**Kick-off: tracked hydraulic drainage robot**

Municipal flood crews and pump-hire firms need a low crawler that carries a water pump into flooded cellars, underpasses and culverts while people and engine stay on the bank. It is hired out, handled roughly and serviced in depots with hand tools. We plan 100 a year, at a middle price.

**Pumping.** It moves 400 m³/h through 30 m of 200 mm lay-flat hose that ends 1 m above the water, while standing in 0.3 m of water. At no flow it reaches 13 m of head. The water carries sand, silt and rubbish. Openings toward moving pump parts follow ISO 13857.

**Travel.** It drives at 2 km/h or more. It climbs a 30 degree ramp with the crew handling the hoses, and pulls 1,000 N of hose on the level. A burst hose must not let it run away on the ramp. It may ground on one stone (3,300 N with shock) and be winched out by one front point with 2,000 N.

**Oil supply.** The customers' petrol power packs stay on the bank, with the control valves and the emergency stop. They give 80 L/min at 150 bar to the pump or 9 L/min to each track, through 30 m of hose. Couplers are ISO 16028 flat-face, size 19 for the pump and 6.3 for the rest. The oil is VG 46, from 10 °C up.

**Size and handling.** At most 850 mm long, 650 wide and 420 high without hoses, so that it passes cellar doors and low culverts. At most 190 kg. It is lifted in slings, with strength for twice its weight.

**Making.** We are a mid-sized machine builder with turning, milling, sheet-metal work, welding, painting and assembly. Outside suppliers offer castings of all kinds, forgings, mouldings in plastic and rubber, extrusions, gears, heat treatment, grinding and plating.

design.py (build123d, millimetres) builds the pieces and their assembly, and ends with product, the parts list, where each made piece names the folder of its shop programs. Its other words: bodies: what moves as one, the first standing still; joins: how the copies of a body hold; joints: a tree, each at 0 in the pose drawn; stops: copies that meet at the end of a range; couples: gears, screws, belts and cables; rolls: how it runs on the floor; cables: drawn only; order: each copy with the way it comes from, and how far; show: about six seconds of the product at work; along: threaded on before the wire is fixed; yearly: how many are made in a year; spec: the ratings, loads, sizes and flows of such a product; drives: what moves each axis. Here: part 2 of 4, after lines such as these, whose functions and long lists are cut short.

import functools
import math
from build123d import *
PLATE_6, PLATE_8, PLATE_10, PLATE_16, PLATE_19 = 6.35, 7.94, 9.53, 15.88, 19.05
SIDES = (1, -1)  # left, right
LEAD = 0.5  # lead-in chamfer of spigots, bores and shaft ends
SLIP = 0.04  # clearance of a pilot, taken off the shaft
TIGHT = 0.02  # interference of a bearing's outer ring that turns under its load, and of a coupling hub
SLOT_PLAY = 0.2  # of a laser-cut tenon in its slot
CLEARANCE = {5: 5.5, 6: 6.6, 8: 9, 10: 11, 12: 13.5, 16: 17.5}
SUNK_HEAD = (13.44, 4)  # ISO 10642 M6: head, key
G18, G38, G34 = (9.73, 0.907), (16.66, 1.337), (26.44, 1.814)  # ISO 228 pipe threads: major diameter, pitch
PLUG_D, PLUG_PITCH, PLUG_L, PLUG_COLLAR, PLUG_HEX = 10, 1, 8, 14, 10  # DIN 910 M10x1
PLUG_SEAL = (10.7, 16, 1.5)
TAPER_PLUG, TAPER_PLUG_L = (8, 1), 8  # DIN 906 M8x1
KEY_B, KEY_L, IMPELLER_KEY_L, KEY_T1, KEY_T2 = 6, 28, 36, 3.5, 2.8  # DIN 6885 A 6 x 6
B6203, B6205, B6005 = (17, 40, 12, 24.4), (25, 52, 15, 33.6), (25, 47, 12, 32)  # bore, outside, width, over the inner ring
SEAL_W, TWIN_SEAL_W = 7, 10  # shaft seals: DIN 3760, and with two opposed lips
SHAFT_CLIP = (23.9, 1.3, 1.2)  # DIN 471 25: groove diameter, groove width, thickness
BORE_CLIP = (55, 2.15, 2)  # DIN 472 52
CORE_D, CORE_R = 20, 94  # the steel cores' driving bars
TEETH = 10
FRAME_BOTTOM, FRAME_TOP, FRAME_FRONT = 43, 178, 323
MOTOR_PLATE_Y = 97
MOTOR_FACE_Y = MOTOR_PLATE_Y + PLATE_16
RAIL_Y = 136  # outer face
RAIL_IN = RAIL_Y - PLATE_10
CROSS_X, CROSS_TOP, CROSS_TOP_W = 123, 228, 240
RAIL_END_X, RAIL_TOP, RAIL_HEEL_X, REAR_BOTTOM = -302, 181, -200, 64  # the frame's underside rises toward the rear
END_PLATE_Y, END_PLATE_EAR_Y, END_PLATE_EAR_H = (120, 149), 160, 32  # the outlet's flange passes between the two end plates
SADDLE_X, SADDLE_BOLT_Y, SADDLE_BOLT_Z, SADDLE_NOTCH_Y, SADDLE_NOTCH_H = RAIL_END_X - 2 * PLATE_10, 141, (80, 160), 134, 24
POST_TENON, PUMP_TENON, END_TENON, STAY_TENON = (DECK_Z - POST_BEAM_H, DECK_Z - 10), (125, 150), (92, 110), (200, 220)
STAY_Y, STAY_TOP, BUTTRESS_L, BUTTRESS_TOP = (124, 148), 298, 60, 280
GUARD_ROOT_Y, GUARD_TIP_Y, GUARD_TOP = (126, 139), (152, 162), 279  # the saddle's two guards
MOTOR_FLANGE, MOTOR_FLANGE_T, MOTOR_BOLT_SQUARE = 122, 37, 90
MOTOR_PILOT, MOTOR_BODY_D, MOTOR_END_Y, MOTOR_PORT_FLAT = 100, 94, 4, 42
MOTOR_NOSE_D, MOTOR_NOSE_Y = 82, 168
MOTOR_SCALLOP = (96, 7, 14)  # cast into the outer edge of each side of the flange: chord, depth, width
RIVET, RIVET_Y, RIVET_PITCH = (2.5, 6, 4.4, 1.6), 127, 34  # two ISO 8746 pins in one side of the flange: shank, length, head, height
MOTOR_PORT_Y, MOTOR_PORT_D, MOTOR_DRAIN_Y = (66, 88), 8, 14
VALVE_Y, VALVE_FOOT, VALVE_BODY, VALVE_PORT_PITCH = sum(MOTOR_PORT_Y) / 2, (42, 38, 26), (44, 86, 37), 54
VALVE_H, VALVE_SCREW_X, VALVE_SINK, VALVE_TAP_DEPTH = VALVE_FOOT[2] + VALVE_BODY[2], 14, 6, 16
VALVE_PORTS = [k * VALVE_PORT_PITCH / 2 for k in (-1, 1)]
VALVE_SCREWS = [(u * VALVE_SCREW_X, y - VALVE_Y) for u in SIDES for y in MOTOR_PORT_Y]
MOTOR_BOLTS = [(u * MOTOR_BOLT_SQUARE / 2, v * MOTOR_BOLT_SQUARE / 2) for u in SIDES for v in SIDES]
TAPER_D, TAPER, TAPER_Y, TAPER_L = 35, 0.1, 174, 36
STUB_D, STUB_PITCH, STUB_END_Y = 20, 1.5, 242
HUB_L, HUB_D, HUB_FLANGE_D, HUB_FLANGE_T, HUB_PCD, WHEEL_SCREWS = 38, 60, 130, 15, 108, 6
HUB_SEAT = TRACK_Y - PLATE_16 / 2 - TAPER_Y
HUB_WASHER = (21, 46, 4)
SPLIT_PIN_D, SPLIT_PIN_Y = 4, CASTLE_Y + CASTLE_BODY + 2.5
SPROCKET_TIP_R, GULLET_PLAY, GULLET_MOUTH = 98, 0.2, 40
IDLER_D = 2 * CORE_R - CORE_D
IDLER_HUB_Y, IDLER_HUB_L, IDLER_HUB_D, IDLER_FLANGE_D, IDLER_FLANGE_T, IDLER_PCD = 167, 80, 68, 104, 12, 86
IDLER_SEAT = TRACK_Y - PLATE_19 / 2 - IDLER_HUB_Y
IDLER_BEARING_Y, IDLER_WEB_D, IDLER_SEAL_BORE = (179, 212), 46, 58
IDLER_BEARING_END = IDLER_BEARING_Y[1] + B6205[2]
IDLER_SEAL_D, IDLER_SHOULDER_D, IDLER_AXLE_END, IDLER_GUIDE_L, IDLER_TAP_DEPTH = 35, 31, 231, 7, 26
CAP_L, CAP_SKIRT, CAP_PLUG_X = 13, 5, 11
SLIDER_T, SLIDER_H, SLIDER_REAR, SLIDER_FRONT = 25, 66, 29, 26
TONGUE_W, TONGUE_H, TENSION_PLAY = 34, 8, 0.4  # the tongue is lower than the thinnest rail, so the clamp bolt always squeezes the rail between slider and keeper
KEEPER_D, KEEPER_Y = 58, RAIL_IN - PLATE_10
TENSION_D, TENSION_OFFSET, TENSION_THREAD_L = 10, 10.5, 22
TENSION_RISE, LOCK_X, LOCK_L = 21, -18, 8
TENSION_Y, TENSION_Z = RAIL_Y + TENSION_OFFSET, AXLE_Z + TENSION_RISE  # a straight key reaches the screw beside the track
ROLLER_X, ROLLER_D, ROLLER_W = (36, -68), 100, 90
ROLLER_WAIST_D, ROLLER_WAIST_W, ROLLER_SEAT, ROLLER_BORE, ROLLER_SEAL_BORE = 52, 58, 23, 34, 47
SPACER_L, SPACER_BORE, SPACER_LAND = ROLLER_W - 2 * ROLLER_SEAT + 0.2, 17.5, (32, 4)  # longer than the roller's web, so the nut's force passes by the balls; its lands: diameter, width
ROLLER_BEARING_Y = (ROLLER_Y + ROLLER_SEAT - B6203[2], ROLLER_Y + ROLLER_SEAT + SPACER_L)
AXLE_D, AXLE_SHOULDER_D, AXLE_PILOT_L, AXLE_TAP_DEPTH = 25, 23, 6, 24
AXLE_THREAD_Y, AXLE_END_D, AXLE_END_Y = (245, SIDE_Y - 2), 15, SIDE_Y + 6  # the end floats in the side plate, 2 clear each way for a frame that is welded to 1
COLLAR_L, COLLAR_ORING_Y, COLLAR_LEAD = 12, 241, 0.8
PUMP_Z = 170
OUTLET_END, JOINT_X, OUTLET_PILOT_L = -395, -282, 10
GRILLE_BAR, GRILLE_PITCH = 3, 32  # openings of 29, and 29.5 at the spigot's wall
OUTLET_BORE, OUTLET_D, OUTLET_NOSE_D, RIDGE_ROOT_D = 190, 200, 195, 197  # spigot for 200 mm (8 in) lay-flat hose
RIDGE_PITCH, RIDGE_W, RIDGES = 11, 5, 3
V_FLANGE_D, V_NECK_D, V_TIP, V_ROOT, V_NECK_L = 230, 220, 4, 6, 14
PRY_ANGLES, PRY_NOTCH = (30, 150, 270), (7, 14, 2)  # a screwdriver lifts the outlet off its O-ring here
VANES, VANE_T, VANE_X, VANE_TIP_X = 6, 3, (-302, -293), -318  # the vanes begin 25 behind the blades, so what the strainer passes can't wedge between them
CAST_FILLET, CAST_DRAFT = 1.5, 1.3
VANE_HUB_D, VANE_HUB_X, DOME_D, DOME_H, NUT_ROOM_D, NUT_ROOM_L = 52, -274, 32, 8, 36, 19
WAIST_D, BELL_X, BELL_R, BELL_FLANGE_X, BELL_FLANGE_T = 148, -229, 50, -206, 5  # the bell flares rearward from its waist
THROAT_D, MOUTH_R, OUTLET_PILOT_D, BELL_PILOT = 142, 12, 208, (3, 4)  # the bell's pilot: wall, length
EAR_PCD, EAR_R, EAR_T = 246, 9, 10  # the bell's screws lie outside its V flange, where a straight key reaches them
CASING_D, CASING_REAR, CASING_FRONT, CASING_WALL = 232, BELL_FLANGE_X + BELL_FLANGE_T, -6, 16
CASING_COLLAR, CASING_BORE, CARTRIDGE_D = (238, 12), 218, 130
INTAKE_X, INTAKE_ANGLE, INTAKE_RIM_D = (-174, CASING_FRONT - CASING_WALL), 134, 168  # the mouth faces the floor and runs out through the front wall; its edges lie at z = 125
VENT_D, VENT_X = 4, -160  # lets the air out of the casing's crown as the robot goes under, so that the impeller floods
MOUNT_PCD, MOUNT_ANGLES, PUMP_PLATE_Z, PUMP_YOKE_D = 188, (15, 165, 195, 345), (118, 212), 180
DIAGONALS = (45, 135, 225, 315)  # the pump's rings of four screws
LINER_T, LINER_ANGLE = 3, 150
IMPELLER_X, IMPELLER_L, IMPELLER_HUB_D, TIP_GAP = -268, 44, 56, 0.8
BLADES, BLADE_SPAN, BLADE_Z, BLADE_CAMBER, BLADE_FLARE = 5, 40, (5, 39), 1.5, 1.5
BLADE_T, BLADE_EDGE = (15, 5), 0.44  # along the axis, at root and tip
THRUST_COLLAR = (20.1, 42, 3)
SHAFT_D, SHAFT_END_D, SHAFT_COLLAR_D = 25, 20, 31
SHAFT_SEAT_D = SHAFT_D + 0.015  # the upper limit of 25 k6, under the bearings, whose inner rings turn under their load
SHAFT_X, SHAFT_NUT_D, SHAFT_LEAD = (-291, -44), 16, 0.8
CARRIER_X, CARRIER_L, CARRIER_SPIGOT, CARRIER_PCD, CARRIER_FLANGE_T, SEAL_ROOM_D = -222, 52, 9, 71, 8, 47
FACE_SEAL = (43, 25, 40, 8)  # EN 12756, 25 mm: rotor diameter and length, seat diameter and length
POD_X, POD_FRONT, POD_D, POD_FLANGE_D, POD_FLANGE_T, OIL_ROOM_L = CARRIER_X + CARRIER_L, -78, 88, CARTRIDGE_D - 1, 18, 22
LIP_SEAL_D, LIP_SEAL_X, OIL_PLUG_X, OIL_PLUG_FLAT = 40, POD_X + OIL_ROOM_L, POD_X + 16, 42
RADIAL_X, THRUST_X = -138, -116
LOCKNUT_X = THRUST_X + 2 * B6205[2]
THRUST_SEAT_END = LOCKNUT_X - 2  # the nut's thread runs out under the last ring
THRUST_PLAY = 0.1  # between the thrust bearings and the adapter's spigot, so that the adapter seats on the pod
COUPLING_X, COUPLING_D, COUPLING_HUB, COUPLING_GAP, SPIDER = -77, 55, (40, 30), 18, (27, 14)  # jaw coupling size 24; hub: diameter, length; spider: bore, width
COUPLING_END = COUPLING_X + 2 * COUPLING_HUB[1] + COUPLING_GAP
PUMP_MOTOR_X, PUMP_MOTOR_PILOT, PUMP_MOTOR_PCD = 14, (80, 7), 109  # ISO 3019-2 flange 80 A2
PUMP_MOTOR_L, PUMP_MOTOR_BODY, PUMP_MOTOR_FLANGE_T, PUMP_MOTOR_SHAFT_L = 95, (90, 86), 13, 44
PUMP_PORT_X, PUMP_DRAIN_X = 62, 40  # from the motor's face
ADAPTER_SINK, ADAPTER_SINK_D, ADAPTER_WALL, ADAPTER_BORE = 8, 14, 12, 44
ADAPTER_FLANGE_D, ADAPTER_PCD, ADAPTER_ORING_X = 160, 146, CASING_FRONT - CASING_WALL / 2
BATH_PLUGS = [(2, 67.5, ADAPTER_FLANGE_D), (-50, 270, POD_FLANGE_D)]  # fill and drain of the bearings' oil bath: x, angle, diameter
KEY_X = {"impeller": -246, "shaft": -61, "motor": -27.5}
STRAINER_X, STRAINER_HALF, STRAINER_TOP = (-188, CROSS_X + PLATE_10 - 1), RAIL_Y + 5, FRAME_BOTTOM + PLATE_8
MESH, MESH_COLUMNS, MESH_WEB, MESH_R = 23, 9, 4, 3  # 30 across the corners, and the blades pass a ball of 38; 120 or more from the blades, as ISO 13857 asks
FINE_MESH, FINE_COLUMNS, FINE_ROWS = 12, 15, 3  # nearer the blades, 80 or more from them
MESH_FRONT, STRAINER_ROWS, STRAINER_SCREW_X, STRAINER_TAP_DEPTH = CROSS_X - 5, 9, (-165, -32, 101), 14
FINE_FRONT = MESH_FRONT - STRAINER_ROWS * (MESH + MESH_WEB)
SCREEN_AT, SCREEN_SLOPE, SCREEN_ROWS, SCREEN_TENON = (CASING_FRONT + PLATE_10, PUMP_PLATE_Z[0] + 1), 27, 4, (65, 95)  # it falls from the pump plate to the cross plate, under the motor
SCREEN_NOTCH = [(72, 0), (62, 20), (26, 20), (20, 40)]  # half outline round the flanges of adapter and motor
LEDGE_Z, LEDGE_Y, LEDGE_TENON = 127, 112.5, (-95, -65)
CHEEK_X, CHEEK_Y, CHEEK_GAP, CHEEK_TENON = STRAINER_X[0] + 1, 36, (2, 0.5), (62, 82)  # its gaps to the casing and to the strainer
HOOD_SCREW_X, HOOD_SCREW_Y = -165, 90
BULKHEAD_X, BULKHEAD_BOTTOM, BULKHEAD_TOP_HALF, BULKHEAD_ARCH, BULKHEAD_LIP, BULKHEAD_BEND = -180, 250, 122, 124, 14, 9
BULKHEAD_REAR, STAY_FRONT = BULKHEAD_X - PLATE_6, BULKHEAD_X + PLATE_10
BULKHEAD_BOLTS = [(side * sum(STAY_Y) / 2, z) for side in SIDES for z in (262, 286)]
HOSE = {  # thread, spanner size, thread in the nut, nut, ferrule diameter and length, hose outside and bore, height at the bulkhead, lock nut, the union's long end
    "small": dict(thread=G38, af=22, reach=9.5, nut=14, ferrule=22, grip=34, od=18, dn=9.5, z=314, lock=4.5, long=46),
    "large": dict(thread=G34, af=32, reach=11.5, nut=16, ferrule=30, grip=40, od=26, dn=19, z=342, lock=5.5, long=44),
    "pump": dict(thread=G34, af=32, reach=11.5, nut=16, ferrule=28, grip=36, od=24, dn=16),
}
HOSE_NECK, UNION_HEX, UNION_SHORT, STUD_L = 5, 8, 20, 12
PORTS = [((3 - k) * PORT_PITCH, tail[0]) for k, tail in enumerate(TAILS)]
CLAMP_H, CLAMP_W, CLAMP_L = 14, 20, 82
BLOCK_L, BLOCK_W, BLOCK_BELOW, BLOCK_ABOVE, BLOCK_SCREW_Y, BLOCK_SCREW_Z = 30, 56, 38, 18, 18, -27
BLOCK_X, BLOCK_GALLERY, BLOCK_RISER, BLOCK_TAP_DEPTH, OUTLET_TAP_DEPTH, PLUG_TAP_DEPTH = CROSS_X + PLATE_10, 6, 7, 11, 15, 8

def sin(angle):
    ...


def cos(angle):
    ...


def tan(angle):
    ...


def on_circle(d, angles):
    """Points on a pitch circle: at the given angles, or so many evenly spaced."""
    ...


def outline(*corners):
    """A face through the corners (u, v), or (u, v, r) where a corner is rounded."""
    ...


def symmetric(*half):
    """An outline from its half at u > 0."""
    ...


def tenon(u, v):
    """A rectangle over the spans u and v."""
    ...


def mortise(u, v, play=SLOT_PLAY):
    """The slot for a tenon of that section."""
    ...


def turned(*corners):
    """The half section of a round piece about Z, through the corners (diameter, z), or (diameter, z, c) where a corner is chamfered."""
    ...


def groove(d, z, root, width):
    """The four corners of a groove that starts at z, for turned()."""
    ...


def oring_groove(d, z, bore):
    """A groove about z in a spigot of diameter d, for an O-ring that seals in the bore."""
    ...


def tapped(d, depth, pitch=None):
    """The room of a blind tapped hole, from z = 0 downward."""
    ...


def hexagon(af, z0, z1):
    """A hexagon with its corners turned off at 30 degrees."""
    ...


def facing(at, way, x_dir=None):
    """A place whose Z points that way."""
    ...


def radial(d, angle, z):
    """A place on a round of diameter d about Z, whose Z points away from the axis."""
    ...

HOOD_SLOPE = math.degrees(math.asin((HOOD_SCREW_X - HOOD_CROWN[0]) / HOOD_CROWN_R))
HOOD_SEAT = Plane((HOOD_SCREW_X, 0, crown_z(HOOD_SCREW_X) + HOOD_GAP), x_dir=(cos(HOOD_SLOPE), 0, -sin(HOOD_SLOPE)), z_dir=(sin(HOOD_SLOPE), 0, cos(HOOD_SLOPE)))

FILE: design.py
def make_saddle():  # unbolts, so that the outlet draws off rearward; its guards keep the hose tails off the tracks
    seat, half, notch = OUTLET_D + 2 * LINER_T, END_PLATE_Y[1], SADDLE_NOTCH_H / 2
    guard = [(GUARD_ROOT_Y[1], RAIL_TOP, 2), (GUARD_TIP_Y[1], GUARD_TOP - 2, 4), (GUARD_TIP_Y[0], GUARD_TOP, 4), (GUARD_ROOT_Y[0], RAIL_TOP, 8)]
    with BuildPart() as plate:
        with BuildSketch() as sketch:
            with Locations((0, PUMP_Z)):  # the belly under the outlet
                Circle(PUMP_Z - FRAME_BOTTOM)
            split(bisect_by=Plane.ZX.offset(TENSION_Z - notch), keep=Keep.BOTTOM)
            add(symmetric((half, REAR_BOTTOM, 5), (half, TENSION_Z - notch, 4), (SADDLE_NOTCH_Y, TENSION_Z - notch, 8), (SADDLE_NOTCH_Y, TENSION_Z + notch, 8), (half, TENSION_Z + notch, 4), (half, RAIL_TOP, 6), *guard))
            fillet(sketch.vertices().filter_by_position(Axis.Y, REAR_BOTTOM - 1, REAR_BOTTOM + 1).filter_by_position(Axis.X, -seat / 2, seat / 2), 20)
            with Locations((0, PUMP_Z + seat / 2)):
                SlotCenterToCenter(seat, seat, rotation=90, mode=Mode.SUBTRACT)
        extrude(amount=PLATE_10)
        with Locations(*[(side * SADDLE_BOLT_Y, z) for side in SIDES for z in SADDLE_BOLT_Z]):
            Hole(CLEARANCE[8] / 2)
    return plate.part


def make_saddle_liner():
    with BuildPart() as liner:
        revolve(turned((OUTLET_D, 0), (OUTLET_D + 2 * LINER_T, 0), (OUTLET_D + 2 * LINER_T, PLATE_10), (OUTLET_D, PLATE_10)), Axis.Z, LINER_ANGLE)
    return liner.part


def make_stay():  # carries the bulkhead
    half = (STAY_Y[1] - STAY_Y[0]) / 2
    with BuildPart() as stay:
        with BuildSketch():
            add(symmetric((half, RAIL_TOP), (half, STAY_TOP, 6)))
            add(mortise((-half, RAIL_Y - sum(STAY_Y) / 2), STAY_TENON), mode=Mode.SUBTRACT)
        extrude(amount=PLATE_10)
        with Locations(*[(0, z) for y, z in BULKHEAD_BOLTS if y > 0]):
            Hole(8 / 2)
    return stay.part


# ---------------------------------------------------------------- intake box; in strainer and screen Y points forward

def mesh(hole, columns, rows, end):
    """The middles of square holes, in rows that go back from y = end."""
    pitch = hole + MESH_WEB
    return [((k - (columns - 1) / 2) * pitch, end - hole / 2 - row * pitch) for k in range(columns) for row in range(rows)]


def mesh_holes(hole, middles):
    """The rooms of those holes."""
    with BuildPart(mode=Mode.PRIVATE) as room:
        with BuildSketch():
            RectangleRounded(hole, hole, MESH_R)
        extrude(amount=PLATE_8)
    return [Pos(middle) * room.part for middle in middles]


STRAINER_SEATS = [(side * (RAIL_Y + RAIL_IN) / 2, x) for side in SIDES for x in STRAINER_SCREW_X]


def make_strainer():  # z = 0 under rails and cross plate; 48,400 mm2 open. The robot's weight on one stone gives 420 MPa in its bars, which yield at 1,100
    rear, front = STRAINER_X
    with BuildPart() as strainer:
        extrude(symmetric((STRAINER_HALF, rear, 5), (STRAINER_HALF, front, 5)), amount=PLATE_8)
        with Locations(*[(y, x, PLATE_8) for y, x in STRAINER_SEATS]):
            CounterSinkHole(CLEARANCE[6] / 2, SUNK_HEAD[0] / 2, counter_sink_angle=90)
        add(mesh_holes(MESH, mesh(MESH, MESH_COLUMNS, STRAINER_ROWS, MESH_FRONT)) + mesh_holes(FINE_MESH, mesh(FINE_MESH, FINE_COLUMNS, FINE_ROWS, FINE_FRONT)), mode=Mode.SUBTRACT)
    return strainer.part


def make_intake_screen():  # 16,200 mm2 open, all lower than the casing's mouth; it draws through the cross plate's window and from above
    length = (CROSS_X - SCREEN_AT[0] - PLATE_8 * sin(SCREEN_SLOPE)) / cos(SCREEN_SLOPE)
    holes = [(u, v) for u, v in mesh(MESH, MESH_COLUMNS, SCREEN_ROWS, length - 6) if abs(u) > SCREEN_NOTCH[0][0] or v > SCREEN_NOTCH[-1][1]]
    with BuildPart() as screen:
        with BuildSketch():
            add([symmetric((RAIL_IN, 0), (RAIL_IN, length)), tenon((-RAIL_Y, RAIL_Y), SCREEN_TENON)])
            add(symmetric(SCREEN_NOTCH[0], *[(*corner, MESH_R) for corner in SCREEN_NOTCH[1:]]), mode=Mode.SUBTRACT)
        extrude(amount=PLATE_8)
        add(mesh_holes(MESH, holes), mode=Mode.SUBTRACT)
    return screen.part


def make_intake_ledge():  # closes the gap between rail and casing
    with BuildPart() as ledge:
        with BuildSketch():
            add([tenon((CHEEK_X, CASING_FRONT), (LEDGE_Y, RAIL_IN)), tenon(LEDGE_TENON, (RAIL_IN, RAIL_Y))])
        extrude(amount=PLATE_8)
    return ledge.part


def make_intake_cheek():  # closes the box at the rear, under the casing
    with BuildPart() as cheek:
        with BuildSketch():
            add([tenon((CHEEK_Y, RAIL_IN), (STRAINER_TOP + CHEEK_GAP[1], LEDGE_Z)), tenon((RAIL_IN, RAIL_Y), CHEEK_TENON)])
            with Locations((0, PUMP_Z)):
                Circle(CASING_D / 2 + CHEEK_GAP[0], mode=Mode.SUBTRACT)
        extrude(amount=PLATE_8)
    return cheek.part


# ---------------------------------------------------------------- running gear

def make_sprocket():
    seat = CORE_D / 2 + GULLET_PLAY
    with BuildPart() as wheel:
        with BuildSketch():
            Circle(SPROCKET_TIP_R)
            with PolarLocations(CORE_R, TEETH):
                Circle(seat, mode=Mode.SUBTRACT)
                add(outline((-seat * cos(45), seat * cos(45)), (-seat * cos(45), -seat * cos(45)), (GULLET_MOUTH / 2 - 2 * seat * cos(45), -GULLET_MOUTH / 2), (GULLET_MOUTH / 2 - 2 * seat * cos(45), GULLET_MOUTH / 2)), mode=Mode.SUBTRACT)
        extrude(amount=PLATE_16)
        with Locations((0, 0, PLATE_16)):
            CounterSinkHole(HUB_D / 2, HUB_D / 2 + LEAD, counter_sink_angle=90)
        with Locations(*on_circle(HUB_PCD, WHEEL_SCREWS)):
            Hole(CLEARANCE[10] / 2)
    return wheel.part


def taper_d(z):
    return TAPER_D - TAPER * z


HUB_KEYWAY = taper_d(TAPER_L / 2) / 2 + KEY_T2


def make_sprocket_hub():
    flange = HUB_SEAT - HUB_FLANGE_T
    with BuildPart() as hub:
        revolve(turned((TAPER_D, 0, LEAD), (HUB_D, 0, 1), (HUB_D, flange), (HUB_FLANGE_D, flange, 1), (HUB_FLANGE_D, HUB_SEAT, 1), (HUB_D - SLIP, HUB_SEAT), (HUB_D - SLIP, HUB_L, 1), (taper_d(HUB_L), HUB_L)), Axis.Z)
        with Locations(*on_circle(HUB_PCD, WHEEL_SCREWS)):
            Hole(10 / 2)
        Box(HUB_KEYWAY, KEY_B, HUB_L, align=(Align.MIN, Align.CENTER, Align.MIN), mode=Mode.SUBTRACT)
    return hub.part


def make_hub_washer():
    bore, outside, t = HUB_WASHER
    with BuildPart() as washer:
        revolve(turned((bore, 0), (outside, 0), (outside, t, 1), (bore, t)), Axis.Z)
    return washer.part


def make_idler_disc():
    with BuildPart() as disc:
        revolve(turned((IDLER_HUB_D, 0), (IDLER_D, 0), (IDLER_D, PLATE_19), (IDLER_HUB_D, PLATE_19, LEAD)), Axis.Z)
        with Locations(*on_circle(IDLER_PCD, WHEEL_SCREWS)):
            Hole(CLEARANCE[8] / 2)
    return disc.part


CAP_Y = IDLER_BEARING_END
CAP_CLIP_Y = CAP_Y + CAP_L


def make_idler_hub():  # no hole breaks the wall of its oil room
    bore, flange, seal, clip = B6205[1] - TIGHT, IDLER_SEAT - IDLER_FLANGE_T, TWIN_SEAL_W + LEAD, CAP_CLIP_Y - IDLER_HUB_Y
    web = (IDLER_BEARING_Y[0] + B6205[2] - IDLER_HUB_Y, IDLER_BEARING_Y[1] - IDLER_HUB_Y)
    ramp = [(bore, clip - 2), *groove(bore, clip, *BORE_CLIP[:2])[1:]]  # the circlip's groove, with a ramp for the cap's O-ring
    with BuildPart() as hub:
        revolve(turned((bore, seal, LEAD), (IDLER_SEAL_BORE, seal), (IDLER_SEAL_BORE, 0, LEAD), (IDLER_HUB_D, 0, 1), (IDLER_HUB_D, flange), (IDLER_FLANGE_D, flange, 1), (IDLER_FLANGE_D, IDLER_SEAT, 1),
                       (IDLER_HUB_D - SLIP, IDLER_SEAT), (IDLER_HUB_D - SLIP, IDLER_HUB_L, 1), (bore, IDLER_HUB_L, 1), *ramp[::-1], *groove(bore, web[0], IDLER_WEB_D, web[1] - web[0])[::-1]), Axis.Z)
        with Locations(*on_circle(IDLER_PCD, WHEEL_SCREWS)):
            Hole(8 / 2)
    return hub.part


def make_idler_axle():  # z = 0 on the face of the slider, into which it is pressed
    d, face = B6205[0], RAIL_Y + SLIDER_T
    end, seat = -SLIDER_T - IDLER_GUIDE_L, IDLER_BEARING_Y[0] - face
    with BuildPart() as axle:
        revolve(turned((0, end), (d + TIGHT, end, LEAD), (d + TIGHT, 0), (IDLER_SEAL_D, 0), (IDLER_SEAL_D, seat - 1, 1), (IDLER_SHOULDER_D, seat - 1), (IDLER_SHOULDER_D, seat), (d, seat),
                       *groove(d, IDLER_BEARING_END - face, *SHAFT_CLIP[:2]), (d, IDLER_AXLE_END - face, LEAD), (0, IDLER_AXLE_END - face)), Axis.Z)
        with Locations(facing((0, 0, end), (0, 0, -1))):
            add(tapped(16, IDLER_TAP_DEPTH), mode=Mode.SUBTRACT)
    return axle.part


def make_idler_cap():  # bedded in retaining compound, which holds it against the plug's spanner; the O-ring seals it and the circlip keeps it in
    d = B6205[1] - 0.1
    with BuildPart() as cap:
        revolve(turned((0, CAP_SKIRT), (IDLER_WEB_D, CAP_SKIRT), (IDLER_WEB_D, 0), (d, 0, LEAD), *oring_groove(d, (CAP_SKIRT + CAP_L) / 2, B6205[1]), (d, CAP_L, 0.3), (0, CAP_L)), Axis.Z)
        with Locations((CAP_PLUG_X, 0)):  # oil plug
            Hole(PLUG_D / 2)
    return cap.part


def slider_sketch():
    return outline((-SLIDER_REAR, -SLIDER_H / 2, 3), (SLIDER_FRONT, -SLIDER_H / 2, 12), (SLIDER_FRONT, SLIDER_H / 2, 12), (-SLIDER_REAR, SLIDER_H / 2, 3))


def make_slider():  # z = 0 on the rail's face; drilled alike above and below, so that it serves both sides
    with BuildPart() as slider:
        extrude(slider_sketch(), amount=SLIDER_T)
        extrude(tenon((-SLIDER_REAR, SLIDER_FRONT), (-TONGUE_W / 2, TONGUE_W / 2)), amount=-TONGUE_H)
        with Locations((0, 0, SLIDER_T)):
            CounterSinkHole(B6205[0] / 2, B6205[0] / 2 + LEAD, counter_sink_angle=90)
        with Locations(*[facing((SLIDER_FRONT, up * TENSION_RISE, TENSION_OFFSET), (1, 0, 0)) for up in SIDES]):
            CounterBoreHole(TENSION_D / 2, CLEARANCE[TENSION_D] / 2, SLIDER_FRONT + SLIDER_REAR - TENSION_THREAD_L)
        with Locations(*[facing((LOCK_X, up * SLIDER_H / 2, TENSION_OFFSET), (0, up, 0)) for up in SIDES]):
            Hole(6 / 2, SLIDER_H / 2 - TENSION_RISE)
    return slider.part


def make_keeper():  # bridges the slot inside the rail; at 80 N m the clamp bolt pulls 25 kN, and the slider grips with 7 kN against the track's 4
    with BuildPart() as keeper:
        with BuildSketch():
            Circle(KEEPER_D / 2)
        extrude(amount=PLATE_10)
        Hole(CLEARANCE[16] / 2)
    return keeper.part


def make_roller():
    bore, rim, seal = B6203[1] - TIGHT, (ROLLER_W - ROLLER_WAIST_W) / 2, TWIN_SEAL_W + LEAD
    mouth = [(bore, seal, LEAD), (ROLLER_SEAL_BORE, seal), (ROLLER_SEAL_BORE, 0, LEAD), (ROLLER_D, 0, 2)]
    with BuildPart() as roller:
        revolve(turned(*mouth, *groove(ROLLER_D, rim, ROLLER_WAIST_D, ROLLER_WAIST_W), *[(d, ROLLER_W - z, *edge) for d, z, *edge in mouth[::-1]],
                       *groove(bore, ROLLER_SEAT, ROLLER_BORE, ROLLER_W - 2 * ROLLER_SEAT)[::-1]), Axis.Z)
        with Locations(radial(ROLLER_WAIST_D, 90, ROLLER_W / 2)):  # oil plug
            Hole(TAPER_PLUG[0] / 2, ROLLER_WAIST_D / 2)
    return roller.part


def make_roller_axle():  # z = 0 on the rail's face
    d, seat, neck, end = B6203[0], ROLLER_BEARING_Y[0] - RAIL_Y, AXLE_THREAD_Y[1] - RAIL_Y, AXLE_END_Y - RAIL_Y
    with BuildPart() as axle:
        revolve(turned((0, -AXLE_PILOT_L), (d - SLIP, -AXLE_PILOT_L, LEAD), (d - SLIP, 0), (AXLE_D, 0), (AXLE_D, seat, (AXLE_D - AXLE_SHOULDER_D) / 2), (d, seat),
                       *oring_groove(d, COLLAR_ORING_Y - RAIL_Y, d), (d, neck - 1), (AXLE_END_D, neck), (AXLE_END_D, end, 1), (0, end)), Axis.Z)
        with Locations(facing((0, 0, -AXLE_PILOT_L), (0, 0, -1))):
            add(tapped(10, AXLE_TAP_DEPTH), mode=Mode.SUBTRACT)
    return axle.part


def make_roller_spacer():  # stands between the inner rings; its two lands keep it in line with them until the axle is in
    land, width = SPACER_LAND
    lands = [corner for z in (width, SPACER_L - 2 * width) for corner in groove(AXLE_SHOULDER_D, z, land, width)]
    with BuildPart() as spacer:
        revolve(turned((SPACER_BORE, 0, LEAD), (AXLE_SHOULDER_D, 0), *lands, (AXLE_SHOULDER_D, SPACER_L), (SPACER_BORE, SPACER_L, LEAD)), Axis.Z)
    return spacer.part

def make_roller_collar():  # the outer seal runs on it, and an O-ring seals its bore
    with BuildPart() as collar:
        revolve(turned((B6203[0] + SLIP, 0, COLLAR_LEAD), (AXLE_D, 0, (AXLE_D - AXLE_SHOULDER_D) / 2), (AXLE_D, COLLAR_L, LEAD), (B6203[0] + SLIP, COLLAR_L)), Axis.Z)
    return collar.part


# ---------------------------------------------------------------- axial pump; in each piece Z points forward

def outlet_barrel_section():
    """z = 0 on the joint face."""
    end, pilot = OUTLET_END - JOINT_X, OUTLET_PILOT_D - 0.1
    ridges = [c for k in range(RIDGES) for c in groove(OUTLET_D, end + RIDGE_W + k * RIDGE_PITCH, RIDGE_ROOT_D, RIDGE_PITCH - RIDGE_W)]
    return turned((OUTLET_BORE, end, LEAD), (OUTLET_NOSE_D, end), (OUTLET_D, end + RIDGE_W - 1), *ridges, (OUTLET_D, -V_NECK_L), (V_NECK_D, -V_NECK_L, 1), (V_NECK_D, -V_ROOT), (V_FLANGE_D, -V_TIP), (V_FLANGE_D, 0), (pilot, 0),
                  *oring_groove(pilot, OUTLET_PILOT_L / 2, OUTLET_PILOT_D), (pilot, OUTLET_PILOT_L, LEAD), (OUTLET_BORE, OUTLET_PILOT_L, LEAD))


def outlet_vanes():
    """The domed hub and its guide vanes, which sweep rearward and reach into the barrel's wall."""
    rear, front, tip, face = (x - JOINT_X for x in (*VANE_X, VANE_TIP_X, VANE_HUB_X))
    rim, hub = OUTLET_BORE / 2 + 2, VANE_HUB_D / 2
    with BuildPart(mode=Mode.PRIVATE) as vanes:
        with BuildSketch(Plane.XY.offset(tip)) as wheel:
            Circle(rim)
            Circle(OUTLET_BORE / 2, mode=Mode.SUBTRACT)
            with PolarLocations(0, VANES):
                Rectangle(OUTLET_BORE / 2 + 1, VANE_T, align=(Align.MIN, Align.CENTER))
            Circle(hub)
            fillet([v for wire in wheel.face().inner_wires() for v in wire.vertices()], CAST_FILLET)
        extrude(amount=front - tip)
        revolve(Plane.XZ * outline((0, tip), (rim - 5, tip), (hub + 3, rear), (0, rear)), Axis.Z, mode=Mode.SUBTRACT)
        revolve(Plane.XZ * outline((0, face), (0, rear - DOME_H), (DOME_D / 2, rear - DOME_H, DOME_H - 2), (DOME_D / 2, rear, CAST_FILLET), (hub, rear), (hub, face)), Axis.Z)
        with Locations((0, 0, face)):  # room for the impeller nut
            Hole(NUT_ROOM_D / 2, NUT_ROOM_L)
    return vanes.part


def pry_notches():
    length, width, depth = PRY_NOTCH
    with BuildPart(mode=Mode.PRIVATE) as notches:
        with BuildSketch(Plane.XY.offset(-depth)):
            with Locations(*[Rot(0, 0, angle) * Pos(V_FLANGE_D / 2, 0) for angle in PRY_ANGLES]):
                RectangleRounded(2 * length, width, 2)
        extrude(amount=2 * depth)
        fillet(notches.edges().group_by(Axis.Z)[0], 1)
    return notches.part


def make_outlet():
    with BuildPart() as outlet:
        revolve(outlet_barrel_section(), Axis.Z)
        add(outlet_vanes())
        add(pry_notches(), mode=Mode.SUBTRACT)
    return outlet.part


def make_outlet_grille():  # z = 0 on the spigot's end; 120 from the blades, as ISO 13857 asks, for when the hose is off
    d, bars = OUTLET_BORE - SLOT_PLAY, [k * GRILLE_PITCH for k in range(-2, 3)]
    with BuildPart() as grille:
        with BuildSketch():
            with Locations(*[(0, v) for v in bars]):
                Rectangle(d, GRILLE_BAR)
            with Locations(*[(u, 0) for u in bars]):
                Rectangle(GRILLE_BAR, d)
            Circle(d / 2, mode=Mode.INTERSECT)
        extrude(amount=PLATE_6)
    return grille.part


def bell(d, x):
    """The half section inside a wall that has the diameter d at the waist and flares with the bell as far as x; z = 0 on the joint face."""
    centre, front = (WAIST_D / 2 + BELL_R, BELL_X - JOINT_X), BELL_FLANGE_X - JOINT_X
    r = centre[0] - d / 2
    rim = (centre[0] - math.sqrt(r * r - (x - BELL_X) ** 2), x - JOINT_X)
    with BuildSketch(mode=Mode.PRIVATE) as section:
        with BuildLine():
            Polyline(rim, (0, rim[1]), (0, front), (d / 2, front), (d / 2, centre[1]))
            TangentArc((d / 2, centre[1]), rim, tangent=(0, -1))
        make_face()
    return Plane.XZ * section.sketch


def ears(draft=0):
    """A square whose round corners carry the bell's four screws; its sides lean in from y = 0 by the draft."""
    half = EAR_PCD / 2 * cos(45) + EAR_R
    return symmetric((half, -half, EAR_R), *[(half + half * tan(draft), 0)] * bool(draft), (half, half, EAR_R))


def bell_body():
    """The bell's flare, waist and flange before they are hollowed."""
    rear, front, r = BELL_FLANGE_X - JOINT_X, CASING_REAR - JOINT_X, WAIST_D / 2
    with BuildPart(mode=Mode.PRIVATE) as body:
        with BuildSketch(Plane.XY.offset(rear)):
            Circle(CASING_D / 2)
            add(ears())
        extrude(amount=BELL_FLANGE_T)
        revolve(bell(WAIST_D, JOINT_X + OUTLET_PILOT_L + 2), Axis.Z)
        revolve(Plane.XZ * outline((0, rear - 10), (r, rear - 10), (r, rear, 8), (r + 10, rear), (r + 10, front), (0, front)), Axis.Z)
    return body.part


def bell_mouth(reach=BELL_PILOT[1]):
    """The half section of the rounded way into the throat, and of the room inside the pilot for so far."""
    face, r, pilot = CASING_REAR - JOINT_X, THROAT_D / 2, OUTLET_PILOT_D / 2 - BELL_PILOT[0]
    return Plane.XZ * outline((0, face - MOUTH_R - 1), (r, face - MOUTH_R - 1), (r, face, MOUTH_R), (pilot, face, 2), (pilot, face + reach), (0, face + reach))


def make_bell():  # z = 0 on the joint face; the impeller's stainless shroud, which is renewed by itself when sand has worn it
    face, pilot = CASING_REAR - JOINT_X, OUTLET_PILOT_D - 0.1
    with BuildPart() as shroud:
        add(bell_body())
        revolve(turned((0, face), (pilot, face), (pilot, face + BELL_PILOT[1], LEAD), (0, face + BELL_PILOT[1])), Axis.Z)
        revolve(turned((0, 0), (V_FLANGE_D, 0), (V_FLANGE_D, V_TIP), (V_NECK_D, V_ROOT), (V_NECK_D, V_NECK_L), (0, V_NECK_L)), Axis.Z)
        revolve(turned((0, 0), (OUTLET_PILOT_D + 2, 0), (OUTLET_PILOT_D, 1), (OUTLET_PILOT_D, OUTLET_PILOT_L), (0, OUTLET_PILOT_L)), Axis.Z, mode=Mode.SUBTRACT)
        revolve(bell(THROAT_D, JOINT_X + OUTLET_PILOT_L), Axis.Z, mode=Mode.SUBTRACT)
        revolve(bell_mouth(), Axis.Z, mode=Mode.SUBTRACT)
        with Locations(*on_circle(EAR_PCD, DIAGONALS)):
            Hole(CLEARANCE[6] / 2)
    return shroud.part


def drum(d, z0, z1, section=None):
    """A sand-cast drum, or a prism of another section, whose end faces lean in from the parting on y = 0, to z0 and z1 at y = d / 2."""
    lean = d / 2 * tan(CAST_DRAFT)
    with BuildPart(mode=Mode.PRIVATE) as part:
        extrude(Plane.YZ * outline((0, z0 - lean), (d / 2, z0), (d / 2, z1), (0, z1 + lean), (-d / 2, z1), (-d / 2, z0)), amount=d, both=True)
        with BuildSketch(Plane.XY.offset(z0 - d)):
            add(section) if section else Circle(d / 2)
        extrude(amount=z1 - z0 + 2 * d, mode=Mode.INTERSECT)
    return part.part


def casing_ears(stock=0):
    return drum(CASING_COLLAR[0], CASING_REAR - stock, CASING_REAR + EAR_T, ears(CAST_DRAFT))


def casing_core():
    """The suction chamber and its mouth, as cast; the mouth runs out through the front wall, under the cartridge."""
    rear, front = INTAKE_X
    with BuildPart(mode=Mode.PRIVATE) as core:
        revolve(Rot(0, 0, 270 - INTAKE_ANGLE / 2) * (Plane.XZ * tenon((INTAKE_RIM_D / 2, CASING_COLLAR[0] / 2), (rear, 0))), Axis.Z, INTAKE_ANGLE)
        lines = core.edges().filter_by(GeomType.LINE)
        fillet(lines.group_by(Axis.Z)[0] + lines.filter_by(Axis.Z).group_by(Axis.Y)[-1], 5)
        revolve(Plane.XZ * outline((0, rear), (CASING_BORE / 2, rear, 4), (CASING_BORE / 2, front, 4), (0, front)), Axis.Z)
    return core.part


def make_casing():  # z is the robot's x; closed on top but for its vent, so the pump draws from the intake box, which lies under water from a depth of 135
    (collar, length), rear, front = CASING_COLLAR, CASING_REAR, CASING_FRONT
    with BuildPart() as casing:
        add(casing_ears())
        split(bisect_by=Plane.XY.offset(rear), keep=Keep.TOP)
        revolve(turned((0, rear), (collar, rear), (collar, rear + length), (CASING_D, rear + length), (CASING_D, front, 1), (0, front)), Axis.Z)
        revolve(turned((0, rear), (OUTLET_PILOT_D + 2, rear), (OUTLET_PILOT_D, rear + 1), (OUTLET_PILOT_D, INTAKE_X[0]), (CARTRIDGE_D, INTAKE_X[0]), (CARTRIDGE_D, front - 1), (CARTRIDGE_D + 2, front), (0, front)), Axis.Z, mode=Mode.SUBTRACT)
        add(casing_core(), mode=Mode.SUBTRACT)
        with Locations((0, 0, front)):
            with Locations(*on_circle(MOUNT_PCD, MOUNT_ANGLES)):
                Hole(10 / 2, CASING_WALL + 1)
            with Locations(*on_circle(ADAPTER_PCD, DIAGONALS)):
                Hole(6 / 2, CASING_WALL + 1)
        with Locations(*on_circle(EAR_PCD, DIAGONALS)):
            Hole(6 / 2, 2 * (front - rear))
        with Locations(radial(CASING_D, 90, VENT_X)):
            Hole(VENT_D / 2, (CASING_D - CASING_BORE) / 2 + 1)
    return casing.part


def blade(below=None):
    """A cambered blade, lofted through radial sections that taper from a flared root; with below, what lies under it down to that z."""
    sections, root, tip = [], IMPELLER_HUB_D / 2 - 0.5, OUTLET_BORE / 2 - 8
    for k in range(7):
        along = k / 6
        swell = 4 * along * (1 - along)
        z = BLADE_Z[0] + (BLADE_Z[1] - BLADE_Z[0]) * along + BLADE_CAMBER * swell
        thick, thin = (t / 2 * (BLADE_EDGE + (1 - BLADE_EDGE) * swell) for t in BLADE_T)
        if below is None:
            half = [(root, thick + BLADE_FLARE), (root + CAST_FILLET, thick, CAST_FILLET), (tip + 1, thin)]
            section = outline(*[(r, z - h, *rest) for r, h, *rest in half], *[(r, z + h, *rest) for r, h, *rest in half[::-1]])
        else:
            section = outline((root, below), (tip, below), (tip, z - thin + 0.2), (root, z - thick + 0.2))
        sections.append(Rot(0, 0, -BLADE_SPAN * along) * (Plane.XZ * section))
    return loft(sections, mode=Mode.PRIVATE)


def impeller_casting(stock=0, tip_stock=0):
    """Hub and blades, with so much stock on the hub's two faces and on the blades' tips."""
    with BuildPart(mode=Mode.PRIVATE) as casting:
        with PolarLocations(0, BLADES):
            add(blade())
        revolve(Pos(0, 0, JOINT_X - IMPELLER_X) * bell(THROAT_D - 2 * (TIP_GAP - tip_stock), IMPELLER_X), Axis.Z, mode=Mode.INTERSECT)
        with Locations((0, 0, IMPELLER_L / 2)):
            Cylinder(IMPELLER_HUB_D / 2, IMPELLER_L + 2 * stock)
    return casting.part


def make_impeller():  # turns clockwise seen from the front; balanced to G6.3
    with BuildPart() as impeller:
        add(impeller_casting())
        with Locations((0, 0, IMPELLER_L)):
            Hole(THRUST_COLLAR[1] / 2 + 0.2, THRUST_COLLAR[2])
        with Locations((0, 0, IMPELLER_L - THRUST_COLLAR[2])):
            CounterSinkHole(SHAFT_END_D / 2, SHAFT_END_D / 2 + LEAD, counter_sink_angle=90)
        Box(SHAFT_END_D / 2 + KEY_T2, KEY_B, IMPELLER_L, align=(Align.MIN, Align.CENTER, Align.MIN), mode=Mode.SUBTRACT)
    return impeller.part


def make_thrust_collar():  # hardened; it spreads the nut's force from the shaft's shoulder over the hub, and its thickness sets the tip gap
    bore, outside, t = THRUST_COLLAR
    with BuildPart() as collar:
        revolve(turned((bore, 0), (outside, 0, LEAD), (outside, t), (bore, t)), Axis.Z)
    return collar.part


SHAFT_RELIEF = (13, 4)  # at the end of the M16 thread


def keyway(x, d, length=KEY_L):
    """The room of a key whose middle lies at z = x on a shaft of diameter d."""
    with BuildPart(mode=Mode.PRIVATE) as room:
        with BuildSketch(Plane((d / 2 - KEY_T1, 0, x), x_dir=(0, 0, 1), z_dir=(1, 0, 0))):
            SlotOverall(length, KEY_B)
        extrude(amount=KEY_B)
    return room.part


def make_pump_shaft():  # z is the robot's x
    end, hub, collar, nut_end = SHAFT_END_D - SLIP, IMPELLER_X + IMPELLER_L, RADIAL_X + B6005[2], COUPLING_X
    with BuildPart() as shaft:
        revolve(turned((0, SHAFT_X[0]), (SHAFT_NUT_D, SHAFT_X[0], 1.5), *groove(SHAFT_NUT_D, IMPELLER_X + 2 - SHAFT_RELIEF[1], *SHAFT_RELIEF)[:3], (end, IMPELLER_X + 2, LEAD), (end, hub), (SHAFT_D, hub, SHAFT_LEAD),
                       (SHAFT_D, RADIAL_X), (SHAFT_SEAT_D, RADIAL_X), *groove(SHAFT_SEAT_D, collar, SHAFT_COLLAR_D, THRUST_X - collar), (SHAFT_SEAT_D, THRUST_SEAT_END), (SHAFT_D, THRUST_SEAT_END),
                       (SHAFT_D, nut_end, 1), (SHAFT_END_D + TIGHT, nut_end), (SHAFT_END_D + TIGHT, SHAFT_X[1], LEAD), (0, SHAFT_X[1])), Axis.Z)
        add([keyway(KEY_X["impeller"], SHAFT_END_D, IMPELLER_KEY_L), keyway(KEY_X["shaft"], SHAFT_END_D)], mode=Mode.SUBTRACT)
    return shaft.part


def make_seal_carrier():
    spigot, flange, room = B6205[1] - SLIP, CARRIER_L - CARRIER_FLANGE_T, IMPELLER_X + IMPELLER_L + FACE_SEAL[1] - CARRIER_X
    with BuildPart() as carrier:
        revolve(turned((SEAL_ROOM_D, 0, LEAD), (IMPELLER_HUB_D, 0, 1), (IMPELLER_HUB_D, flange, 2), (POD_D, flange, 2), (POD_D, CARRIER_L, LEAD), (spigot, CARRIER_L), *oring_groove(spigot, CARRIER_L + CARRIER_SPIGOT / 2, B6205[1]),
                       (spigot, CARRIER_L + CARRIER_SPIGOT, LEAD), (SHAFT_D + 5, CARRIER_L + CARRIER_SPIGOT), (SHAFT_D + 5, room + FACE_SEAL[3]), (FACE_SEAL[2], room + FACE_SEAL[3]), (FACE_SEAL[2], room, 1), (SEAL_ROOM_D, room)), Axis.Z)
        with Locations(*on_circle(CARRIER_PCD, DIAGONALS)):
            Hole(CLEARANCE[5] / 2)
    return carrier.part


CARRIER_TAP_DEPTH = 12


def make_pod():  # z is the robot's x
    bore, flange = B6205[1], POD_FRONT - POD_FLANGE_T
    with BuildPart() as pod:
        revolve(turned((bore, POD_X, 1), (POD_D, POD_X, 1), (POD_D, flange), (POD_FLANGE_D, flange, 2), (POD_FLANGE_D, POD_FRONT, LEAD), (bore, POD_FRONT, 1), (bore, THRUST_X), (B6005[1], THRUST_X, LEAD),
                       (B6005[1], RADIAL_X - 1), (IDLER_SEAL_D, RADIAL_X - 1), (IDLER_SEAL_D, LIP_SEAL_X + SEAL_W), (LIP_SEAL_D, LIP_SEAL_X + SEAL_W), (LIP_SEAL_D, LIP_SEAL_X, LEAD), (bore, LIP_SEAL_X)), Axis.Z)
        with Locations((0, 0, POD_FRONT)), Locations(*on_circle(PUMP_MOTOR_PCD, DIAGONALS)):
            Hole(8 / 2, POD_FLANGE_T + 1)
        with Locations(*[facing((x, y, POD_X), (0, 0, -1)) for x, y in on_circle(CARRIER_PCD, DIAGONALS)]):
            add(tapped(5, CARRIER_TAP_DEPTH), mode=Mode.SUBTRACT)
        with Locations(*[facing((0, up * OIL_PLUG_FLAT, OIL_PLUG_X), (0, up, 0)) for up in SIDES]):  # the face seal's oil room is filled on the bench, and checked for water through the intake
            Cylinder(PLUG_SEAL[1] / 2 + 1, POD_D / 2 - OIL_PLUG_FLAT, align=(Align.CENTER, Align.CENTER, Align.MIN), mode=Mode.SUBTRACT)
            Hole(PLUG_D / 2, OIL_PLUG_FLAT - bore / 2 + 2)
    return pod.part


MOTOR_TAP_DEPTH = 20


def make_motor_adapter():  # z is the robot's x; its spigot holds the thrust bearings; they and the coupling run in 0.2 L of VG 46 oil, level with the shaft
    spigot, nose, seat, (pilot, _) = B6205[1] - SLIP, LOCKNUT_X + THRUST_PLAY, CARTRIDGE_D - SLIP, PUMP_MOTOR_PILOT
    with BuildPart() as adapter:
        revolve(turned((ADAPTER_BORE, nose), (spigot, nose, LEAD), *oring_groove(spigot, (LOCKNUT_X + POD_FRONT) / 2 - 0.5, B6205[1]), (spigot, POD_FRONT), (POD_FLANGE_D, POD_FRONT, LEAD),
                       (POD_FLANGE_D, INTAKE_X[1] - 1), (seat, INTAKE_X[1]), *oring_groove(seat, ADAPTER_ORING_X, CARTRIDGE_D), (seat, CASING_FRONT), (ADAPTER_FLANGE_D, CASING_FRONT, LEAD), (ADAPTER_FLANGE_D, PUMP_MOTOR_X, 1),
                       (pilot, PUMP_MOTOR_X, 1), (pilot, POD_FRONT + ADAPTER_WALL), (ADAPTER_BORE, POD_FRONT + ADAPTER_WALL)), Axis.Z)
        with Locations((0, 0, PUMP_MOTOR_X)):
            with Locations(*on_circle(PUMP_MOTOR_PCD, DIAGONALS)):
                CounterBoreHole(CLEARANCE[8] / 2, ADAPTER_SINK_D / 2, ADAPTER_SINK)
            with Locations(*on_circle(ADAPTER_PCD, DIAGONALS)):
                Hole(CLEARANCE[6] / 2)
            with PolarLocations(PUMP_MOTOR_PCD / 2, 2, 90):
                add(tapped(10, MOTOR_TAP_DEPTH), mode=Mode.SUBTRACT)
        for x, angle, d in BATH_PLUGS:
            with Locations(radial(d, angle, x)):
                CounterBoreHole((TAPER_PLUG[0] - TAPER_PLUG[1]) / 2, TAPER_PLUG[0] / 2, TAPER_PLUG_L + 3, d / 2)
    return adapter.part


# ---------------------------------------------------------------- bulkhead, drain block, hose clamps

def union_hole(size):
    return math.ceil(HOSE[size]["thread"][0])


def make_bulkhead():
    t, rear = PLATE_6, BULKHEAD_REAR
    top = lambda x, down: HOOD_SEAT.origin.Z - (x - HOOD_SCREW_X) * tan(HOOD_SLOPE) - down / cos(HOOD_SLOPE)
    lip = HOOD_SCREW_X + BULKHEAD_LIP
    with BuildPart() as plate:
        section = outline((rear, BULKHEAD_BOTTOM), (BULKHEAD_X, BULKHEAD_BOTTOM), (BULKHEAD_X, top(BULKHEAD_X, t), BULKHEAD_BEND), (lip - t * sin(HOOD_SLOPE), top(lip - t * sin(HOOD_SLOPE), t)), (lip, top(lip, 0)), (rear, top(rear, 0), BULKHEAD_BEND + t))
        extrude(Plane.XZ * section, amount=STAY_Y[1], both=True)
        with BuildSketch(Plane.YZ):
            add(symmetric((STAY_Y[1], BULKHEAD_BOTTOM, 5), (STAY_Y[1], STAY_TOP + 10, 10), (BULKHEAD_TOP_HALF, top(rear, 20), 5), (BULKHEAD_TOP_HALF, top(rear, -5))))
            with Locations((0, PUMP_Z)):
                Circle(BULKHEAD_ARCH, mode=Mode.SUBTRACT)
            for y, size in PORTS:
                with Locations((y, HOSE[size]["z"])):
                    Circle(union_hole(size) / 2, mode=Mode.SUBTRACT)
            with Locations(*BULKHEAD_BOLTS):
                Circle(CLEARANCE[8] / 2, mode=Mode.SUBTRACT)
        extrude(amount=2 * rear, dir=(1, 0, 0), mode=Mode.INTERSECT)
        with Locations(*[Location(HOOD_SEAT) * Pos(0, side * HOOD_SCREW_Y, 0) for side in SIDES]):
            Hole(6 / 2, t + 1)
    return plate.part


CROSS_GALLERY_L = BLOCK_W / 2 + MOTOR_DRAIN_Y + BLOCK_GALLERY / 2
BLOCK_PORTS = [  # place, way out, thread, its depth: from the travel motors and the pump motor, to the relief valve and to the bulkhead
    *[((side * MOTOR_DRAIN_Y, 0, BLOCK_L), (0, 0, 1), G18, BLOCK_TAP_DEPTH) for side in SIDES], ((0, -BLOCK_BELOW, BLOCK_L / 2), (0, -1, 0), G18, BLOCK_TAP_DEPTH),
    ((-MOTOR_DRAIN_Y, 0, 0), (0, 0, -1), G18, BLOCK_TAP_DEPTH), ((0, BLOCK_ABOVE, BLOCK_L / 2), (0, 1, 0), G38, OUTLET_TAP_DEPTH)]


def make_drain_block():  # gathers the three case drains
    with BuildPart() as block:
        extrude(symmetric((BLOCK_W / 2, -BLOCK_BELOW), (BLOCK_W / 2, BLOCK_ABOVE)), amount=BLOCK_L)
        with Locations(*[(side * BLOCK_SCREW_Y, BLOCK_SCREW_Z) for side in SIDES]):
            Hole(CLEARANCE[6] / 2)
        for at, out, (d, pitch), depth in BLOCK_PORTS:
            with Locations(facing(at, out)):
                add(tapped(d, depth, pitch), mode=Mode.SUBTRACT)
        with Locations(facing((0, 0, BLOCK_L / 2), (0, 1, 0))):  # the upright gallery
            Hole(BLOCK_RISER / 2)
        with Locations(facing((-BLOCK_W / 2, 0, BLOCK_L / 2), (-1, 0, 0))):  # the cross gallery and its plug
            Hole(BLOCK_GALLERY / 2, CROSS_GALLERY_L)
            add(tapped(PLUG_D, PLUG_TAP_DEPTH, PLUG_PITCH), mode=Mode.SUBTRACT)
    return block.part


def make_hose_clamp():  # one half of a twin clamp that guides the hoses and lets them swell
    with BuildPart() as half:
        with BuildSketch():
            add(symmetric((CLAMP_L / 2, 0), (CLAMP_L / 2, CLAMP_H, 2)))
            with Locations(*[(y, 0) for y in VALVE_PORTS]):
                Circle(HOSE["small"]["od"] / 2 + 0.25, mode=Mode.SUBTRACT)
        extrude(amount=CLAMP_W / 2, both=True)
        with Locations(facing((0, 0, 0), (0, 1, 0))):
            Hole(CLEARANCE[6] / 2)
    return half.part


# ---------------------------------------------------------------- bought units

RIVET_SEATS = [facing((MOTOR_FLANGE / 2, side * RIVET_PITCH / 2, RIVET_Y), (1, 0, 0)) for side in SIDES]


def make_motor_rivet():
    d, length, head, high = RIVET
    with BuildPart() as rivet:
        with BuildSketch(Plane.XZ):
            with BuildLine():
                Polyline((0, high), (0, 0), (head / 2, 0))
                TangentArc((0, high), (head / 2, 0), tangent=(1, 0))
            make_face()
        revolve(axis=Axis.Z)
        revolve(shank(d, length), Axis.Z)
    return rivet.part


def make_travel_motor():  # z is the robot's y
    front, (chord, depth, width) = MOTOR_FACE_Y + MOTOR_FLANGE_T, MOTOR_SCALLOP
    scallop = (chord ** 2 / 4 + depth ** 2) / (2 * depth)
    with BuildPart() as motor:
        with BuildSketch(Plane.XY.offset(MOTOR_FACE_Y)):
            RectangleRounded(MOTOR_FLANGE, MOTOR_FLANGE, 14)
            with Locations(*MOTOR_BOLTS):
                Circle(CLEARANCE[12] / 2, mode=Mode.SUBTRACT)
        extrude(amount=MOTOR_FLANGE_T)
        revolve(turned((0, MOTOR_END_Y), (MOTOR_BODY_D, MOTOR_END_Y, 4), *groove(MOTOR_BODY_D, 24, MOTOR_BODY_D - 3, 2), *groove(MOTOR_BODY_D, 36, MOTOR_BODY_D - 3, 2), (MOTOR_BODY_D, MOTOR_PLATE_Y + 4),
                       (MOTOR_PILOT - SLIP, MOTOR_PLATE_Y + 4, 1), (MOTOR_PILOT - SLIP, front), (MOTOR_NOSE_D, front), (MOTOR_NOSE_D, MOTOR_NOSE_Y, 3), (0, MOTOR_NOSE_Y)), Axis.Z)
        with Locations((0, MOTOR_PORT_FLAT, 0)):
            Box(MOTOR_BODY_D, 10, MOTOR_PLATE_Y, align=(Align.CENTER, Align.MIN, Align.MIN), mode=Mode.SUBTRACT)
        for x, y, d in (*[(0, y, MOTOR_PORT_D) for y in MOTOR_PORT_Y], *[(x, VALVE_Y + y, 6) for x, y in VALVE_SCREWS], (0, MOTOR_DRAIN_Y, G18[0])):
            with Locations(facing((x, MOTOR_PORT_FLAT, y), (0, 1, 0))):
                Hole(d / 2, VALVE_TAP_DEPTH)
        with BuildSketch(Plane.XY.offset(front)), PolarLocations(MOTOR_FLANGE / 2 - depth + scallop, 4):
            Circle(scallop)
        extrude(amount=-width, mode=Mode.SUBTRACT)
        with Locations(*RIVET_SEATS):
            Hole(RIVET[0] / 2, RIVET[1] + 1)
        with Locations((0, 0, MOTOR_NOSE_Y)):
            Hole((TAPER_D + 0.1) / 2, MOTOR_NOSE_Y - MOTOR_PLATE_Y)
    return motor.part


def make_holding_valve():  # z = 0 on the motor's port flat; it lifts the two ports clear of the motor plate
    foot, middle = VALVE_FOOT[2], VALVE_H - VALVE_BODY[2] / 2
    with BuildPart() as valve:
        Box(*VALVE_FOOT, align=(Align.CENTER, Align.CENTER, Align.MIN))
        with BuildSketch(Plane.XY.offset(foot)):
            RectangleRounded(*VALVE_BODY[:2], 3)
        extrude(amount=VALVE_BODY[2])
        with Locations(*[facing((end * VALVE_BODY[0] / 2, end * VALVE_PORT_PITCH / 2, middle - 4), (end, 0, 0)) for end in SIDES]):  # the two cartridges
            add(hexagon(22, 0, 10))
            Cylinder(7, 26, align=(Align.CENTER, Align.CENTER, Align.MIN))
        with Locations((0, 0, VALVE_H)):
            with Locations(*[(0, y) for y in VALVE_PORTS]):
                Hole(G38[0] / 2, OUTLET_TAP_DEPTH)
            with Locations(*VALVE_SCREWS):
                CounterBoreHole(CLEARANCE[6] / 2, 5.5, VALVE_SINK)
        for top, y in zip(VALVE_PORTS, MOTOR_PORT_Y):  # the passages, past the cartridges' seats
            with BuildLine() as passage_line:
                FilletPolyline((0, y - VALVE_Y, 0), (0, y - VALVE_Y, foot + 6), (0, top, middle), (0, top, VALVE_H), radius=6)
            with BuildSketch(), Locations((0, y - VALVE_Y)):
                Circle(MOTOR_PORT_D / 2)
            sweep(path=passage_line.wire(), mode=Mode.SUBTRACT)
    return valve.part


HUB_KEY_Y = TAPER_Y + TAPER_L / 2


def make_travel_motor_shaft():
    end = TAPER_Y + TAPER_L
    with BuildPart() as shaft:
        revolve(turned((0, MOTOR_PLATE_Y + 0.1), (TAPER_D, MOTOR_PLATE_Y + 0.1), (TAPER_D, TAPER_Y), (taper_d(TAPER_L), end), (STUB_D, end), (STUB_D, STUB_END_Y, 1.5), (4, STUB_END_Y), (0, STUB_END_Y - 3)), Axis.Z)
        add(keyway(HUB_KEY_Y, taper_d(TAPER_L / 2)), mode=Mode.SUBTRACT)
        with Locations(facing((0, 0, SPLIT_PIN_Y), (1, 0, 0))):
            Hole(SPLIT_PIN_D / 2)
    return shaft.part


def make_pump_motor():  # z is the robot's x
    (pilot, pilot_l), (wide, high) = PUMP_MOTOR_PILOT, PUMP_MOTOR_BODY
    with BuildPart() as motor:
        with BuildSketch():
            Circle(pilot / 2 + 8)
            SlotCenterToCenter(PUMP_MOTOR_PCD, 26, rotation=90)
            make_hull()
            with PolarLocations(PUMP_MOTOR_PCD / 2, 2, 90):
                Circle(CLEARANCE[10] / 2, mode=Mode.SUBTRACT)
        extrude(amount=PUMP_MOTOR_FLANGE_T)
        with BuildSketch(Plane.XY.offset(PUMP_MOTOR_FLANGE_T)):
            RectangleRounded(wide, high, 18)
        extrude(amount=PUMP_MOTOR_L - PUMP_MOTOR_FLANGE_T)
        chamfer(motor.faces().sort_by(Axis.Z)[-1].edges(), 3)
        revolve(turned((0, -pilot_l), (pilot - SLIP, -pilot_l, LEAD), *oring_groove(pilot - SLIP, -pilot_l / 2, pilot), (pilot - SLIP, 0), (0, 0)), Axis.Z)
        with Locations(*[facing((side * wide / 2, 0, PUMP_PORT_X), (side, 0, 0)) for side in SIDES]):
            Hole(G34[0] / 2, STUD_L + 5)
        with Locations(facing((0, -high / 2, PUMP_DRAIN_X), (0, -1, 0))):
            Hole(G18[0] / 2, STUD_L)
        with Locations(facing((0, 0, PUMP_MOTOR_L), (0, 0, 1))):  # the anti-cavitation check valve
            add(hexagon(24, 0, 9))
        with Locations((0, 0, -pilot_l)):
            Hole((SHAFT_END_D + 0.1) / 2, PUMP_MOTOR_L - 20)
    return motor.part


def make_pump_motor_shaft():
    d, inner = SHAFT_END_D + TIGHT, PUMP_MOTOR_L - 20 - PUMP_MOTOR_PILOT[1] - 0.1
    with BuildPart() as shaft:
        revolve(turned((0, -PUMP_MOTOR_SHAFT_L), (d, -PUMP_MOTOR_SHAFT_L, LEAD), *groove(d, COUPLING_END - PUMP_MOTOR_X, SHAFT_D, 4), (d, inner), (0, inner)), Axis.Z)
        add(keyway(KEY_X["motor"], SHAFT_END_D), mode=Mode.SUBTRACT)
    return shaft.part


def jaws(angles, z0, z1):
    """Sixteenths of the ring between the spider's core and the coupling's outside, from those angles on."""
    section = Plane.XZ * tenon((SPIDER[0] / 2 + 2.5, COUPLING_D / 2), (z0, z1))
    return [revolve(Rot(0, 0, angle) * section, Axis.Z, 22.5, mode=Mode.PRIVATE) for angle in angles]


def make_coupling():  # one hub, with four jaws
    d, length = COUPLING_HUB
    with BuildPart() as hub:
        revolve(turned((SHAFT_END_D, 0, LEAD), (d, 0, 1), (d, length - 10), (COUPLING_D, length - 10, 1), (COUPLING_D, length), (SHAFT_END_D, length)), Axis.Z)
        Box(SHAFT_END_D / 2 + KEY_T2, KEY_B, length, align=(Align.MIN, Align.CENTER, Align.MIN), mode=Mode.SUBTRACT)
        add(jaws([11.25 + 90 * k for k in range(4)], length, length + (COUPLING_GAP + SPIDER[1]) / 2))
    return hub.part


def make_spider():  # z = 0 in its middle
    bore, width = SPIDER
    with BuildPart() as spider:
        revolve(Plane.XZ * tenon((bore / 2, bore / 2 + 2.5), (-COUPLING_GAP / 2, COUPLING_GAP / 2)), Axis.Z)
        add(jaws([45 * k - 11.25 for k in range(8)], -width / 2, width / 2))
    return spider.part
